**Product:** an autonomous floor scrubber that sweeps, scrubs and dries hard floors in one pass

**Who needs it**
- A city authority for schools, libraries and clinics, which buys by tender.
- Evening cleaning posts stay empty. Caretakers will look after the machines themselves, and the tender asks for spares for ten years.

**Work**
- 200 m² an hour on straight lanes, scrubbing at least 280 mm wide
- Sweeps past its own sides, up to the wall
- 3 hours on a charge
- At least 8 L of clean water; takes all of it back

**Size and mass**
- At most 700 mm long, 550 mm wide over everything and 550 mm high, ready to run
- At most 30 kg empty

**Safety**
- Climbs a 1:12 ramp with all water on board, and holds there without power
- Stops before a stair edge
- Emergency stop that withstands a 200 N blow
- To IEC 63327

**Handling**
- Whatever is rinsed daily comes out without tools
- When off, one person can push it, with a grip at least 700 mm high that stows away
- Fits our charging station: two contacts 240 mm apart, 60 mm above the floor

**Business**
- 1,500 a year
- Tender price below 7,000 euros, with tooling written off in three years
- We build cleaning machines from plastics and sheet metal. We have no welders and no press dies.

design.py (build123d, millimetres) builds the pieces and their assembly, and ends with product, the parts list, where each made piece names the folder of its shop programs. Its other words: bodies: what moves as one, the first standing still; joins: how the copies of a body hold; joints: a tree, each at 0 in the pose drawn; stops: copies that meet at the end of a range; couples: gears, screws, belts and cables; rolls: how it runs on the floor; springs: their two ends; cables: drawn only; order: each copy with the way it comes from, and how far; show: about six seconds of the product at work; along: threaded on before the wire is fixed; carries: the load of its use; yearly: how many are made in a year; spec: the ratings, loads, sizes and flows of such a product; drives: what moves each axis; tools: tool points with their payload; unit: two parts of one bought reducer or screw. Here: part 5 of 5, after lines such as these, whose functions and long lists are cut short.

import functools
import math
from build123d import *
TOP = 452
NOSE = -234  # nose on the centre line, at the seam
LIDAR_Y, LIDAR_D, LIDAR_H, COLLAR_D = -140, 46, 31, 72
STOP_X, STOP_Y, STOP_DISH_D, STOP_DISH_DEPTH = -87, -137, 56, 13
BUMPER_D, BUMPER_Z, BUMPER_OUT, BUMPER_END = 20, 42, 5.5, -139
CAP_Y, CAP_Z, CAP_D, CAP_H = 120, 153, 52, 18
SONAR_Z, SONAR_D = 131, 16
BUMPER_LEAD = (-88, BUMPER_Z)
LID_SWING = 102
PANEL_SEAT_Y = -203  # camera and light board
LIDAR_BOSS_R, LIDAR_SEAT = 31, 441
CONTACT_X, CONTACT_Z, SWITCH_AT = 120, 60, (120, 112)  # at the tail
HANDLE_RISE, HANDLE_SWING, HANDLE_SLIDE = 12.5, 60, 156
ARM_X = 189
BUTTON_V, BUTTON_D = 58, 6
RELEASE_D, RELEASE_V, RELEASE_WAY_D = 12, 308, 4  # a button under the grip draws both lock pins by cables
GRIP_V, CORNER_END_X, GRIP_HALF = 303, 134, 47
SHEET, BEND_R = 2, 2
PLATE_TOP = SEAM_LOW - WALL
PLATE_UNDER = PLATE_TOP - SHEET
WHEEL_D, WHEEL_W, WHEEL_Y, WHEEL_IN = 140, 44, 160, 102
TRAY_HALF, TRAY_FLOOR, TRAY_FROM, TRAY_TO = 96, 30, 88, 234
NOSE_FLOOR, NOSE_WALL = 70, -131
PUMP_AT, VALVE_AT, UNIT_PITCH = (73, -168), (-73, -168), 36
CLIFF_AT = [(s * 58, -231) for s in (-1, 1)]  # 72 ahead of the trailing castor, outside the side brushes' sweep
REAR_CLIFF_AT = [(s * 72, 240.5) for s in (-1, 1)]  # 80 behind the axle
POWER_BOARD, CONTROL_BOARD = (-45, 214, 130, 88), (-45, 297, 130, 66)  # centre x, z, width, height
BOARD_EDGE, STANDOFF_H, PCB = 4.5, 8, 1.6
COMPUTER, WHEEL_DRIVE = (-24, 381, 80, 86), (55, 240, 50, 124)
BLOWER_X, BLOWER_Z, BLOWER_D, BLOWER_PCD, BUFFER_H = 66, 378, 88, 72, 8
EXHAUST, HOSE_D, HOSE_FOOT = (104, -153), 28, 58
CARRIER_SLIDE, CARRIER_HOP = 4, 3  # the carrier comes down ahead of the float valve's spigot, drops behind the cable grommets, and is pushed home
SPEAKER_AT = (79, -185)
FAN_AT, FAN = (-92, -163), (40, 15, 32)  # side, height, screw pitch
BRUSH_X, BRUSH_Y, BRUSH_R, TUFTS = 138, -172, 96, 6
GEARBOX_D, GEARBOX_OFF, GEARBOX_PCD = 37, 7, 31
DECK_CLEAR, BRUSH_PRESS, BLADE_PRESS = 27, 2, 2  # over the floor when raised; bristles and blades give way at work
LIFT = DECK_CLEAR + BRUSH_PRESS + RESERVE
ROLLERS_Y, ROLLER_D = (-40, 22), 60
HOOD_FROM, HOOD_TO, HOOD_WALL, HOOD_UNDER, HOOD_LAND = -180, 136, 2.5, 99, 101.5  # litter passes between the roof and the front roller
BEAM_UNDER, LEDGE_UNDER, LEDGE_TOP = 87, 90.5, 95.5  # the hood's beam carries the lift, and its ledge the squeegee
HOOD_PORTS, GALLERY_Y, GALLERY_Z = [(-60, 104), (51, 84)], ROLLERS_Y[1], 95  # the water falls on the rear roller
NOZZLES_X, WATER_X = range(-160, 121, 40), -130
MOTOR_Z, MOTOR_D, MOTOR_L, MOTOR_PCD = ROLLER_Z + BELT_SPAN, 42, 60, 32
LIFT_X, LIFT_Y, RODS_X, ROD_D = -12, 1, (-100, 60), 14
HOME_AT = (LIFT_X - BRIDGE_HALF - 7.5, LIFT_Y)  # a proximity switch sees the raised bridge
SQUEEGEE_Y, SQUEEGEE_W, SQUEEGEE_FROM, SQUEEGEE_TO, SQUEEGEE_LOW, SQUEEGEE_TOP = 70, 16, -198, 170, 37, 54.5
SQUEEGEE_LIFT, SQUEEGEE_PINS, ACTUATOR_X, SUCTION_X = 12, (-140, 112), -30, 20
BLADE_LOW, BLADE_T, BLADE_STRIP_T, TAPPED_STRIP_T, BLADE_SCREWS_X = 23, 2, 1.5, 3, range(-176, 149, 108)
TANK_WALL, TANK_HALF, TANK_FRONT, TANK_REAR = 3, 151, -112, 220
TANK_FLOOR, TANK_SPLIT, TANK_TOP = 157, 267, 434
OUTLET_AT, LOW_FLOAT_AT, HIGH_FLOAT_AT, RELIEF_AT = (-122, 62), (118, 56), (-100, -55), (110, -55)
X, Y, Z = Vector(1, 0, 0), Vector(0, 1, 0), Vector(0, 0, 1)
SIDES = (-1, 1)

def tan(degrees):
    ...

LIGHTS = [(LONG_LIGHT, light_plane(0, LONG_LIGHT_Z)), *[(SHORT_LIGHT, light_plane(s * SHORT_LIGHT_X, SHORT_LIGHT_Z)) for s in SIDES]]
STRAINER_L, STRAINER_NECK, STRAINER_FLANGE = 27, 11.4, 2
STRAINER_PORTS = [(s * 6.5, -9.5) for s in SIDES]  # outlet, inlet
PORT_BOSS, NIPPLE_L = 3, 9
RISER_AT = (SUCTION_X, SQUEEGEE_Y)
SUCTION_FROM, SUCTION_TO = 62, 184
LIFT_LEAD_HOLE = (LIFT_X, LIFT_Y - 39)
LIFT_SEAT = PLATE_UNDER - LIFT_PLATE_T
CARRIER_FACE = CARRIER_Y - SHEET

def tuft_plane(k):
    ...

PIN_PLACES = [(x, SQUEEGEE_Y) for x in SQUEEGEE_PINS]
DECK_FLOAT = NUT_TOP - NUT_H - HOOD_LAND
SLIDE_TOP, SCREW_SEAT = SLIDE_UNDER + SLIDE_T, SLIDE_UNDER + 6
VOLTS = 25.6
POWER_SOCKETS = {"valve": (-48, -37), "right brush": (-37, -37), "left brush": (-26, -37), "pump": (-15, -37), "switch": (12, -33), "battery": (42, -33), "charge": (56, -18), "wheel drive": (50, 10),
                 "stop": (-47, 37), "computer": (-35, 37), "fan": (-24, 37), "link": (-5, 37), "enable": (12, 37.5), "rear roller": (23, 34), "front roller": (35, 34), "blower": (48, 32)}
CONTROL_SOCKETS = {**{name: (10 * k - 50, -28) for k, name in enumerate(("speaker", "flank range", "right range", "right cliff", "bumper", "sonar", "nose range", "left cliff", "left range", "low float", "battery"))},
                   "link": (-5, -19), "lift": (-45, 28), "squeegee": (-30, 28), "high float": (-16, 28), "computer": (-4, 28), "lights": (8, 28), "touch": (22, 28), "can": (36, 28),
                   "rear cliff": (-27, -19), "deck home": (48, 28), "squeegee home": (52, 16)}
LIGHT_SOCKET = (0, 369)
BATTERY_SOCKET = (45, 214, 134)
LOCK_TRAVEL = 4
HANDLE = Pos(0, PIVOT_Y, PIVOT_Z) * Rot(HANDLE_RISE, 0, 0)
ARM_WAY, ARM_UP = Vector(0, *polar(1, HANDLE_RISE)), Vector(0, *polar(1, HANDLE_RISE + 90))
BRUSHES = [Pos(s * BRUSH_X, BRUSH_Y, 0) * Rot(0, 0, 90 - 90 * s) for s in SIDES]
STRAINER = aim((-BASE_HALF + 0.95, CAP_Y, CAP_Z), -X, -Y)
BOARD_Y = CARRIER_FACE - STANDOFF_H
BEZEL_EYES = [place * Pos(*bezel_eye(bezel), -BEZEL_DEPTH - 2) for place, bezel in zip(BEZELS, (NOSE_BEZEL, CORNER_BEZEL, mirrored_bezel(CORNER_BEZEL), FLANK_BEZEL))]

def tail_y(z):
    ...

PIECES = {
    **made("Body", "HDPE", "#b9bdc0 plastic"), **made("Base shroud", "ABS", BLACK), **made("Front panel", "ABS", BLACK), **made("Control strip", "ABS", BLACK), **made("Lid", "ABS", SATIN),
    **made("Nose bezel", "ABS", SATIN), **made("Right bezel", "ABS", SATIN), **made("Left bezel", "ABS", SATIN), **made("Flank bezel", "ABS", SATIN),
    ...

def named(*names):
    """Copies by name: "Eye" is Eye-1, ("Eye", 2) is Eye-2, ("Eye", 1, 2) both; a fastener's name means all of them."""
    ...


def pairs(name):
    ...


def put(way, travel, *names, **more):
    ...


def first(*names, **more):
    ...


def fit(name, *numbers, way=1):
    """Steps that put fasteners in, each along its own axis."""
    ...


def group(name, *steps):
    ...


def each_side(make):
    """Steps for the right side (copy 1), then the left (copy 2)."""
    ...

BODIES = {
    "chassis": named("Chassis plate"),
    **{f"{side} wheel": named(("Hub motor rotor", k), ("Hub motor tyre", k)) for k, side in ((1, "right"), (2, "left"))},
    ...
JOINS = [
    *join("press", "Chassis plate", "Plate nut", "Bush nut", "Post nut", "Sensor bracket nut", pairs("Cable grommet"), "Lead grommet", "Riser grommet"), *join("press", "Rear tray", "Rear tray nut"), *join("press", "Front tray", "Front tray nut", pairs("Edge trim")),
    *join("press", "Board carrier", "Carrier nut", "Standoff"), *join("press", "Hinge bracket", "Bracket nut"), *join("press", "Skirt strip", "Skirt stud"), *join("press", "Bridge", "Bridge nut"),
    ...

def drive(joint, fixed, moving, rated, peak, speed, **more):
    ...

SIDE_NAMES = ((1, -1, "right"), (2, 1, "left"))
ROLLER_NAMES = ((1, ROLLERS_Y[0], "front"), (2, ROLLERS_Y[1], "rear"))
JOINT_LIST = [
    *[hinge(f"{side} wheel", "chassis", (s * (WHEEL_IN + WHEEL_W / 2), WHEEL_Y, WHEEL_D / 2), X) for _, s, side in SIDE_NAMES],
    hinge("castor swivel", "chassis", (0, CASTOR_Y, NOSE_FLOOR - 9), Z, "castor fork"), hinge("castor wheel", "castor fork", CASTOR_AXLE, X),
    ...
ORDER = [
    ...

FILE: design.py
    *group("electronics", first("Board carrier"), fit("Carrier nut"), fit("Standoff", way=-1), put(-Y, 20, "Power board", "Control board"), fit("Board screw"), put(-Y, 20, "Computer", "Wheel drive"),
           group("blower", first("Blower"), put(Y, 20, ("Blower buffer", 1, 2, 3), "Blower gasket")), put(-Y, 30, "@blower"), fit("Case screw")),
    *first("@electronics", path=[[0, -CARRIER_SLIDE, 0], [0, -CARRIER_HOP, CARRIER_HOP], [0, 0, 300]]), *fit("Carrier screw"), *each_side(lambda k, s: [put(X * s, 20, ("Stay", k))]), *fit("Stay screw"),
    *put(-Z, 290, "Exhaust hose"), *put(-Z, 20, "Muffler"),
    *group("body", first("Body"), group("hinge bracket", first("Hinge bracket"), fit("Bracket nut")), first("@hinge bracket", path=[[0, -40, -30], [0, 0, -280]]), fit("Bracket screw")),
    *put(Z, 320, "@body"), *fit("Body screw"), *put(Y, 40, "Drain cock", "Hose clip"), *first("Drain hose", in_place="threaded"),
    *each_side(lambda k, s: [put(X * s, 40, ("Handle joint hub", k), ("Handle joint ring", k))]), *fit("Joint screw"),
    *group("control strip", first("Control strip"), put(Z, 20, "Touch panel", "Ledge magnet"), put(Z, 50, "Stop switch", "Stop button"), put(-Z, 50, "Stop switch nut"), put(-Z, 60, "Lidar base", "Lidar head"), fit("Lidar screw")),
    *group("front", first("Front panel"), [step for name, (_, plane) in zip(("Long light", ("Short light", 1), ("Short light", 2)), LIGHTS) for step in put(-plane.z_dir, 60, name)],
           put(Y, 60, "Light board"), fit("Light board screw"), put(Y, 80, "Camera"), fit("Camera screw"), put(Z, 60, "@control strip"), fit("Lug screw")),
    *put(Z, 260, "@front"), *fit("Strip screw"), *group("lid", first("Lid"), put(-Z, 20, "Lid seal", "Lid magnet")), *put(Z, 30, "@lid"), *put(X, 220, "Lid pin"),
    *each_side(lambda k, s: [put(X * s, 30, ("Eye", k)), put(X * s, 20, ("Knob", k))]),
    *group("handle", first("Grip tube"), put(X, 240, "Grip"), fit("Grip screw"), put(-ARM_UP, 30, "Release case", "Release button"), each_side(lambda k, s: [put(X * s, 50, ("Corner", k))]), fit("Corner screw"),
           put(-ARM_WAY, 40, pairs("Inner tube")), put(ARM_UP, 40, pairs("Corner pin")), each_side(lambda k, s: [put(ARM_UP, 40, ("Slide lock", k), ("Slide lock pin", k))]),
           group("handle frame", first("Brace tube"), each_side(lambda k, s: [put(X * s, 50, ("Tee", k))]), fit("Tee screw"), put(-ARM_WAY, 60, pairs("Outer tube"))),
           put(-ARM_WAY, 240, "@handle frame", aside={pin: list(-ARM_UP * LOCK_TRAVEL) for pin in named(pairs("Slide lock pin"))}), fit("Stop screw")),
    *put(ARM_WAY, 40, "@handle"), *fit("Eye screw"),
    *each_side(lambda k, s: [put(-X, 340, ("Roller core", k), ("Roller bristles", k))]),
    *group("end plate", first("Skirt strip"), fit("Skirt stud", way=-1), put(X, 20, "Skirt"), put(X, 20, "End plate"), put(X, 20, "Idler bar"), fit("Skirt nut"), fit("Idler insert"),
           each_side(lambda k, s: [put(X, 20, ("Bearing inner ring", k + 4), ("Bearing outer ring", k + 4))]), put(X, 20, ("End washer", 3, 4)), fit("Idler screw")),
    *put(-X, 30, "@end plate"), *put(Z, 12, "Thumb screw"),
    *group("squeegee", first("Squeegee"), put(-Z, 30, pairs("End block")), put(-Y, 20, "Front blade"), put(-Y, 20, "Tapped strip"), put(Y, 20, "Rear blade"), put(Y, 20, "Blade strip"), fit("Blade screw")),
    *put(-X, 380, "@squeegee"), *put(Z, 12, "Squeegee screw"),
    *group("dust box", first("Dust box"), put(X, 10, "Catch plate"), put(Z, 20, "Dust box lid")), *put(-X, 350, "@dust box"),
    *each_side(lambda k, s: [group(f"brush {k}", first(("Brush hub", k)), [step for n in range(TUFTS) for step in put(Plane(BRUSHES[k - 1] * tuft_plane(n).location).z_dir, 20, ("Tuft", TUFTS * (k - 1) + n + 1))]),
                             put(-Z, 70, f"@brush {k}")]), *fit("Brush screw"),
]


def lead(d, *corners, on_deck=0, finish="black rubber"):
    """Straight runs joined by bends; the first corners may ride on the deck, and the next is then a wide free loop."""
    points = [Vector(c) for c in corners]
    ways = [(b - a).normalized() for a, b in zip(points, points[1:])]
    marks = [(0, points[0], ways[0])]
    for k, (p, a, b) in enumerate(zip(points[1:], ways, ways[1:]), 1):
        leg = (LOOP_R if k == on_deck else CABLE_BEND * d) * tan(a.get_angle(b) / 2)
        marks += [(k - 1, p - a * leg, a), (k, p + b * leg, b)]
    marks.append((len(ways) - 1, points[-1], ways[-1]))
    return {"d": d, "finish": finish, "through": [["deck" if run < on_deck else "chassis", list(p), list(way)] for run, p, way in marks]}


def plug(name, y, sockets=POWER_SOCKETS):
    """The last two corners of a lead that turns into its socket from y."""
    board = POWER_BOARD if sockets is POWER_SOCKETS else CONTROL_BOARD
    return [(board[0] + sockets[name][0], at, board[1] + sockets[name][1]) for at in (y, BOARD_Y - PCB)]


def signal(name, y):
    return plug(name, y, CONTROL_SOCKETS)


def rising(x, y, z, last):
    """Up from z, through a grommet, to the height of the last corners."""
    return [(x, y, z), (x, y, last[0][2]), *last]


def drive_plug(x, y, z):
    return [(x, y, z), (x, CARRIER_FACE - 30, z)]


def computer_plug(x, z):
    return [(x, CARRIER_FACE - 13, z), (COMPUTER[0] - COMPUTER[2] / 2, CARRIER_FACE - 13, z)]


def from_eye(k, rise):
    top = (BEZEL_EYES[k] * Pos(0, 4.5, -2)).position
    return [top, top + Z * rise]


def over(x, y, z, rise):
    return [(x, y, z), (x, y, z + rise)]


def from_contact(s):
    """Round the rear tray's edge, into the gap beside the battery."""
    return [(s * x, CONTACT_Y, CONTACT_Z - 7) for x in (CONTACT_X - 14, GAP_X + 1)]


def from_hub(s, y):
    return [(s * (GAP_X + 1), at, WHEEL_D / 2) for at in (WHEEL_Y - 8, y)]


def release_cable(s, side):
    """From the button through the grip tube and the corner, and down the inner tube to the lock."""
    corners = [(s * RELEASE_D / 2, GRIP_V), (s * (ARM_X + 4), RELEASE_V), (s * ARM_X, BUTTON_V + 4)]
    cable = lead(1.5, *[(HANDLE * Pos(*p)).position for p in corners], finish="steel")
    return {**cable, "through": [[body, *mark[1:]] for body, mark in zip(("release button", "grip", "grip", f"{side} lock pin"), cable["through"])]}


CABLE_BEND, LOOP_R, BARB_Z, ELBOW_Z, TUBE = 3.5, 45, NOSE_FLOOR + SHEET + 16, HOOD_LAND + 15, "clear"
GAP_X, TIED_Z, MOTOR_END = TRAY_HALF - 6.5, PLATE_UNDER - 2.5, HOOD_TO - MOTOR_L
BARB_X, STRAINER_Z, STRAINER_X = PUMP_AT[0] - 24, CAP_Z + STRAINER_PORTS[0][1], STRAINER.position.X + STRAINER_L + PORT_BOSS + NIPPLE_L
SWITCH_Y, CONTACT_Y = tail_y(SWITCH_AT[1] - 17) - 20, tail_y(CONTACT_Z - 12) - 7

# Rails, from the power board:
#   VSW  25.6 V, 20 A: battery, 25 A fuse, main switch. The charging contacts feed the battery's side through a diode and the same fuse; a divider on them tells the controller that it has docked.
#   VMOT 25.6 V, 19 A: VSW through the stop relay, precharged through 22 ohm; it feeds every drive.   VSMALL: VMOT through a 3 A fuse, for the thin leads.
#   12 V, 1.5 A: converter on VAUX (VSW through a 3 A fuse), for computer, fan and lights.   5 V, 1 A: converter on the control board, on VAUX, for its logic (3.3 V) and the sensors.
# Stop button: one contact feeds the relay's coil, the other the wheel drive's enable input. Without either the wheels' brakes fall. The controller reads both, and closes the relay again only on a key.
# Loads, each on the lead that ends in the socket of its name:
#   hub motors with brakes, Hall sensors and encoders, 2 x 4 A: wheel drive, on VMOT and CAN.   Roller motors, 2 x 2 A, and blower, 5 A: own drivers, each behind its own fuse, with speed and tacho lines.
#   side brush motors (with stall shunts), pump and valve, 0.3 A each: low-side MOSFETs on the power board, on VSMALL.   Lift motor and squeegee actuator: stepper drivers on the control board, on VSMALL.
#   cliff, range, level and home sensors, sonar, contact strip, touch panel, loudspeaker, lights, and the battery's gauge (CAN): control board.   Laser scanner and camera: the computer's USB ports.
# Estimated draw while scrubbing: blower 65 W (3 kPa, 8 L/s), rollers 45, wheels 15, brakes held open 6, side brushes 6, pump and valve 5, electronics and fan 20. These 162 W take 3.2 h to empty 512 Wh.
# The fan blows air from under the chassis up through the electronics bay; it leaves round the tanks and down beside the chassis skirts, and carries 40 W away at a rise of 12 K (10 m3/h).
# The rear roller's direction wire is tied to ground in its plug, and the left brush's two wires are crossed. Leads and tube to the deck, and the leads to the battery door, part at plugs.
CABLES = [
    # Battery, main switch, charging contacts
    lead(7, BATTERY_SOCKET, (GAP_X, *BATTERY_SOCKET[1:]), (GAP_X, 80, 133), (39, -7, 141), (43, -134, 128), *rising(42, -182, 135, plug("battery", -142))),
    lead(2.5, (BATTERY_SOCKET[0], 196, 126), (GAP_X, 196, 126), (GAP_X, 100, 122), (47, 2, 126), (49, -127, 119), *rising(47, -180, 141, signal("battery", -142))),
    lead(3.6, (116, SWITCH_Y, 122), (116, 209, 145), (128, 145, TIED_Z), (136, 114, TIED_Z), (37, 24, 136), (22, -141, 131), *rising(25, -179, 139, plug("switch", -147))),
    lead(3.6, (124, SWITCH_Y, 122), (124, 211, 136), (140, 171, TIED_Z), (147, 150, TIED_Z), (50, 24, 112), (39, -87, 126), *rising(26, -175, 141, plug("switch", -141))),
    lead(3, *from_contact(1), (GAP_X + 1, 140, 51), (GAP_X, 80, 106), (42, -5, 110), (33, -142, 130), *rising(37, -170, 146, plug("charge", -141))),
    lead(3, *from_contact(-1), (-GAP_X - 1, 165, 52), (-GAP_X, 93, 100), (-69, -4, 115), (-55, -82, 120), *rising(-30, -173, 146, plug("charge", -141))),
    # Drives
    lead(5, *from_hub(1, 135), (GAP_X, 93, 102), (71, 66, 115), (41, 8, 134), (59, -114, 135), *rising(44, -176, 139, drive_plug(66, -157, 184))),
    lead(5, *from_hub(-1, 145), (-GAP_X, 54, 139), (-63, -25, 132), (-55, -98, 127), *rising(-36, -180, 139, drive_plug(60, -207, 208))),
    lead(6, *plug("wheel drive", -165)[::-1], *drive_plug(55, -171, 224)),
    lead(2.5, *plug("enable", -141)[::-1], *drive_plug(40, -159, 270)),
    lead(3, *signal("can", -143)[::-1], *drive_plug(40, -162, 297)),
    lead(4, (MOTOR_END, ROLLERS_Y[0] - 4, 128), (5, ROLLERS_Y[0] - 4, 128), (13, -117, 116), *rising(30, -179, 133, plug("front roller", -142)), on_deck=1),
    lead(4, (MOTOR_END, ROLLERS_Y[1] + 12, 120), (-54, ROLLERS_Y[1] + 12, 120), (-41, -86, 116), (-36, -137, 118), *rising(-35, -170, 143, plug("rear roller", -141)), on_deck=1),
    lead(5, (BLOWER_X - 28, -178, BLOWER_Z), (20, -178, BLOWER_Z), (18, -147, 267), *plug("blower", -141)),
    lead(3, (PUMP_AT[0] - 14, PUMP_AT[1] - 2, 116), (53, PUMP_AT[1] - 2, 116), *rising(30, -172, 139, plug("pump", -141))),
    lead(3, (VALVE_AT[0] + 12, VALVE_AT[1], 110), *rising(-42, -191, 131, plug("valve", -154))),
    lead(3, *over(BRUSH_X - GEARBOX_OFF, BRUSH_Y - 10, 127, 10), *rising(34, -187, 148, plug("left brush", -141))),
    lead(3, *over(GEARBOX_OFF - BRUSH_X, BRUSH_Y - 10, 127, 10), *rising(-40, -184, 147, plug("right brush", -141))),
    lead(3, (LIFT_X, LIFT_Y - 27, 181), (*LIFT_LEAD_HOLE, 181), (*LIFT_LEAD_HOLE, 144), (-21, -129, 136), *rising(-31, -177, 143, signal("lift", -161))),
    lead(3, (ACTUATOR_X - 10, SQUEEGEE_Y - 5, 134), (-91, SQUEEGEE_Y - 5, 134), (-77, -56, 130), (-59, -105, 134), *rising(-45, -173, 138, signal("squeegee", -141)), on_deck=1),
    lead(2, *over(FAN_AT[0] + 12, FAN_AT[1] + 19, PLATE_TOP + FAN[1], 1), (-74, -142, 216), *plug("fan", -141)),
    # Stop button, boards, computer
    lead(4, (STOP_X - 11, STOP_Y, 404), (-113, STOP_Y, 404), (-108, -142, 294), *plug("stop", -141)),
    lead(3, *plug("computer", -141)[::-1], (-79, -141, 318), (-78, -137, 333), *computer_plug(-71, 346)),
    lead(3.6, *plug("link", -141)[::-1], *signal("link", -141)),
    lead(3, *signal("computer", -141)[::-1], (-75, -144, 344), *computer_plug(-75, 356)),
    lead(3, *over(0, LIDAR_Y - 15, LIDAR_SEAT - 9, -7), (-76, -144, 376), *computer_plug(-74, 366)),
    lead(4, (-20, PANEL_SEAT_Y + 2, 419), (-20, -193, 419), (-80, -146, 388), *computer_plug(-76, 376)),
    lead(2.5, (LIGHT_SOCKET[0], PANEL_SEAT_Y + PCB, LIGHT_SOCKET[1]), (LIGHT_SOCKET[0], -197, LIGHT_SOCKET[1]), *signal("lights", -141)),
    lead(2.5, *over(60, -150, TOP - 8, -4), (31, -152, 409), *signal("touch", -144)),
    lead(2, *over(*SPEAKER_AT, PLATE_TOP + 10, 6), *signal("speaker", -195)),
    # Sensors
    lead(2, (HIGH_FLOAT_AT[0] + 8, HIGH_FLOAT_AT[1] - 10, TANK_TOP + 2), (-91, -75, TANK_TOP + 2), (-101, -109, TANK_TOP + 2), (-96, -119, 429), (-92, -119, 420), *signal("high float", -142)),
    lead(2, *over(*LOW_FLOAT_AT, TANK_FLOOR - 3, -9), (55, 28, 145), (15, -30, 143), (31, -159, 131), *rising(34, -181, 166, signal("low float", -143))),
    lead(2, (HOME_AT[0], HOME_AT[1] - 13, LIFT_SEAT - 5), (HOME_AT[0], -16, LIFT_SEAT - 5), (-17, -139, 132), *rising(-27, -174, 147, signal("deck home", -142))),
    lead(2, (ACTUATOR_X - 10, SQUEEGEE_Y - 5, 129), (-88, SQUEEGEE_Y - 5, 129), (-83, -47, 117), (-52, -136, 122), *rising(-33, -173, 137, signal("squeegee home", -142)), on_deck=1),
    lead(2, *over(*CLIFF_AT[0], BARB_Z - 6, 5), (-45, -180, 138), *rising(-41, -172, 212, signal("right cliff", -150))),
    lead(2, *over(*CLIFF_AT[1], BARB_Z - 6, 5), (52, -200, 116), *rising(-25, -169, 258, signal("left cliff", -146))),
    lead(2, *over(*REAR_CLIFF_AT[0], TRAY_FLOOR + 10, 78), (-71, 233, TIED_Z), (-79, 45, 145), (-75, -22, 138), (-52, -157, 136), *rising(-46, -182, 147, signal("rear cliff", -145))),
    lead(2, *over(*REAR_CLIFF_AT[1], TRAY_FLOOR + 10, 77), (60, 205, TIED_Z), (45, 97, 149), (22, 17, 135), (13, -141, 131), *rising(25, -186, 136, signal("rear cliff", -143))),
    # From the side cliff sensors to the rear ones, in whose leads their signals run on
    *[lead(2, (s * 171, 187, NOSE_FLOOR + SHEET + 5), (s * 155, 226, 44), (s * 138, 238, 38), (s * 85, 240.5, TRAY_FLOOR + 5)) for s in SIDES],
    lead(2, *from_eye(0, 3), (-6, -220, 103), *rising(-32, -185, 154, signal("nose range", -176))),
    lead(2, *from_eye(1, 3), (-125, -197, 106), *rising(-48, -180, 146, signal("right range", -141))),
    lead(2, *from_eye(2, 5), (82, -189, 117), *rising(34, -184, 150, signal("left range", -142))),
    lead(2, *from_eye(3, 8), *rising(-43, -187, 138, signal("flank range", -155))),
    lead(2, (0, NOSE + 12, SONAR_Z), (0, -218, SONAR_Z), *rising(-35, -187, 150, signal("sonar", -141))),

    lead(2, (BUMPER_LEAD[0], -252, BUMPER_Z), (BUMPER_LEAD[0], -237, BUMPER_Z), (-74, -236, 81), *rising(-39, -174, 166, signal("bumper", -143))),
    # Water: tank, strainer, valve, pump, deck
    lead(6, (OUTLET_AT[0], OUTLET_AT[1] + 11, STRAINER_Z), (OUTLET_AT[0], CAP_Y - 6.5, STRAINER_Z), (STRAINER_X, CAP_Y - 6.5, STRAINER_Z), finish=TUBE),
    lead(6, (STRAINER_X, CAP_Y + 6.5, STRAINER_Z), (-126, CAP_Y + 6.5, STRAINER_Z), (-115, 47, 123), (-114, -31, 133), (-51, -121, 124), (-19, -144, 123), (-34, VALVE_AT[1] + 7, BARB_Z), (-BARB_X, VALVE_AT[1] + 7, BARB_Z), finish=TUBE),
    lead(6, (-BARB_X, VALVE_AT[1] - 7, BARB_Z), (BARB_X, PUMP_AT[1] - 7, BARB_Z), finish=TUBE),
    lead(6, (WATER_X - 15, GALLERY_Y, ELBOW_Z), (WATER_X - 38, GALLERY_Y, ELBOW_Z), (-165, -18, 145), (-162, -68, 117), (-60, -96, 143), (-11, -141, 115), (38, PUMP_AT[1] + 7, BARB_Z), (BARB_X, PUMP_AT[1] + 7, BARB_Z), on_deck=3, finish=TUBE),
    # Handle
    *[release_cable(s, side) for _, s, side in SIDE_NAMES],
]


product = {
    "name": "Sparkoz floor scrubbing robot",
    "yearly": 1500,
    "pieces": PIECES,
    "bodies": BODIES,
    "joins": JOINS,
    "joints": JOINT_LIST,
    "stops": [{"joint": joint, "at": at, "between": named(a, b)} for joint, at, a, b in (
        ("deck lift", 0, "Guide bush", "Hood"), ("deck lift", -LIFT, "Guide bush", "Rod washer"), ("deck float", 0, "Bridge", "Lead nut"), ("deck float", DECK_FLOAT, "Hood", "Lead nut"),
        ("squeegee lift", 0, "Shoulder screw", "Squeegee bush"), ("squeegee lift", SQUEEGEE_LIFT, "Squeegee carrier", "Hood"),
        ("squeegee float", 0, "Squeegee carrier", ("End washer", 5)), ("squeegee float", SQUEEGEE_LIFT, "Squeegee carrier", "Hood"), ("squeegee slide", 0, "Squeegee", "Squeegee carrier"),
        ("dust box", 0, "Dust box", "Drive plate"), ("lid", 0, "Lid", "Control strip"), ("lid", LID_SWING, "Lid", "Body"), ("handle slide", 0, "Corner", "Tee"), ("handle slide", HANDLE_SLIDE, "Inner tube", ("Stop screw", 1)))],
    "couples": [{"follows": "lead screw", "drive": "deck lift", "ratio": -180, "between": named("Lead screw", "Lead nut"), "unit": True},
                *[{"follows": f"{which} rotor", "drive": f"{which} roller", "between": named(("Motor pulley", k), ("Roller pulley", k)), "belt": f"Belt-{k}"} for k, _, which in ROLLER_NAMES],
                *[{"follows": f"{side} lock", "drive": "release", "ratio": 1, "cable": True} for _, _, side in SIDE_NAMES]],
    "springs": [{"copy": f"Squeegee spring-{k}", "from": ["squeegee carrier", [*p, SLIDE_TOP]], "to": ["deck", [*p, LEDGE_UNDER]]} for k, p in enumerate(PIN_PLACES, 1)],
    # The robot cleans at 0.21 m/s and travels at 0.4 at most: from that it stops in 60, before the castor reaches an edge that the cliff sensors have seen
    "drives": [*[drive(f"{side} wheel", ("Hub motor stator", k), ("Hub motor rotor", k), 4, 10, 330, brake=True) for k, _, side in SIDE_NAMES],
               *[drive(f"{side} brush", ("Gear motor", k), ("Gear motor shaft", k), 0.35, 1.2, 600) for k, _, side in SIDE_NAMES],
               *[drive(f"{which} roller", ("Roller motor", k), ("Roller motor shaft", k), 0.45, 1.1, 6000) for k, _, which in ROLLER_NAMES],
               drive("deck lift", "Lift motor", "Lead screw", 120, 200, 8), drive("squeegee lift", "Squeegee actuator", "Squeegee actuator rod", 40, 45, 8), drive("lidar", "Lidar base", "Lidar head", 0.005, 0.01, 3600)],
    "rolls": {"along": [0, -1, 0], "wheels": [["right wheel", "Hub motor tyre-1"], ["left wheel", "Hub motor tyre-2"], ["castor wheel", "Castor wheel-1"]]},
    "cables": CABLES,
    "order": ORDER,
    "carries": [{"on": ["Clean tank-1"], "newtons": 100}, {"on": ["Waste tank-1"], "newtons": 150}],  # the water in each
    "tools": [{"on": "Waste tank-1", "at": [0, (TANK_FRONT + TANK_REAR) / 2, TANK_SPLIT], "payload_kg": 25}],  # both tanks full
    # The side brushes sweep inward; the rollers turn toward each other, and lift the dirt over the front one into the dust box
    "show": [{"light": True, "move": {"deck lift": -BLADE_LOW, "lidar": 480}, "seconds": 0.7},
             {"move": {"deck lift": -DECK_CLEAR, "squeegee float": DECK_CLEAR - BLADE_LOW, "lidar": 600}, "seconds": 0.15}, {"move": {"deck lift": -LIFT, "deck float": LIFT - DECK_CLEAR, "lidar": 720}, "seconds": 0.2},
             {"move": {"roll": 420, "right brush": 900, "left brush": -900, "front roller": 2880, "rear roller": -2880, "lidar": 2160}, "seconds": 2.5, "steady": True},
             {"move": {"deck lift": -BLADE_LOW, "deck float": 0, "squeegee float": 0, "lidar": 2400}, "seconds": 0.3}, {"move": {"deck lift": 0, "squeegee lift": SQUEEGEE_LIFT, "lidar": 2880}, "seconds": 0.7},
             {"move": {"handle pivot": 45, "release": LOCK_TRAVEL}, "seconds": 0.8}, {"move": {"handle slide": HANDLE_SLIDE, "lid": 30}, "seconds": 0.8},
             {"move": {"release": 0}, "seconds": 0.2}],
    "spec": {"grams": 26000, "size": [420, None, 490], "volts": VOLTS, "ip": 30, "run_hours": 3,
             "flows": [{"of": "air", "bar": 0.12, "in": [*RISER_AT, SUCTION_FROM + 2], "out": [*EXHAUST, HOSE_FOOT + 3], "bore": 12}]},
}
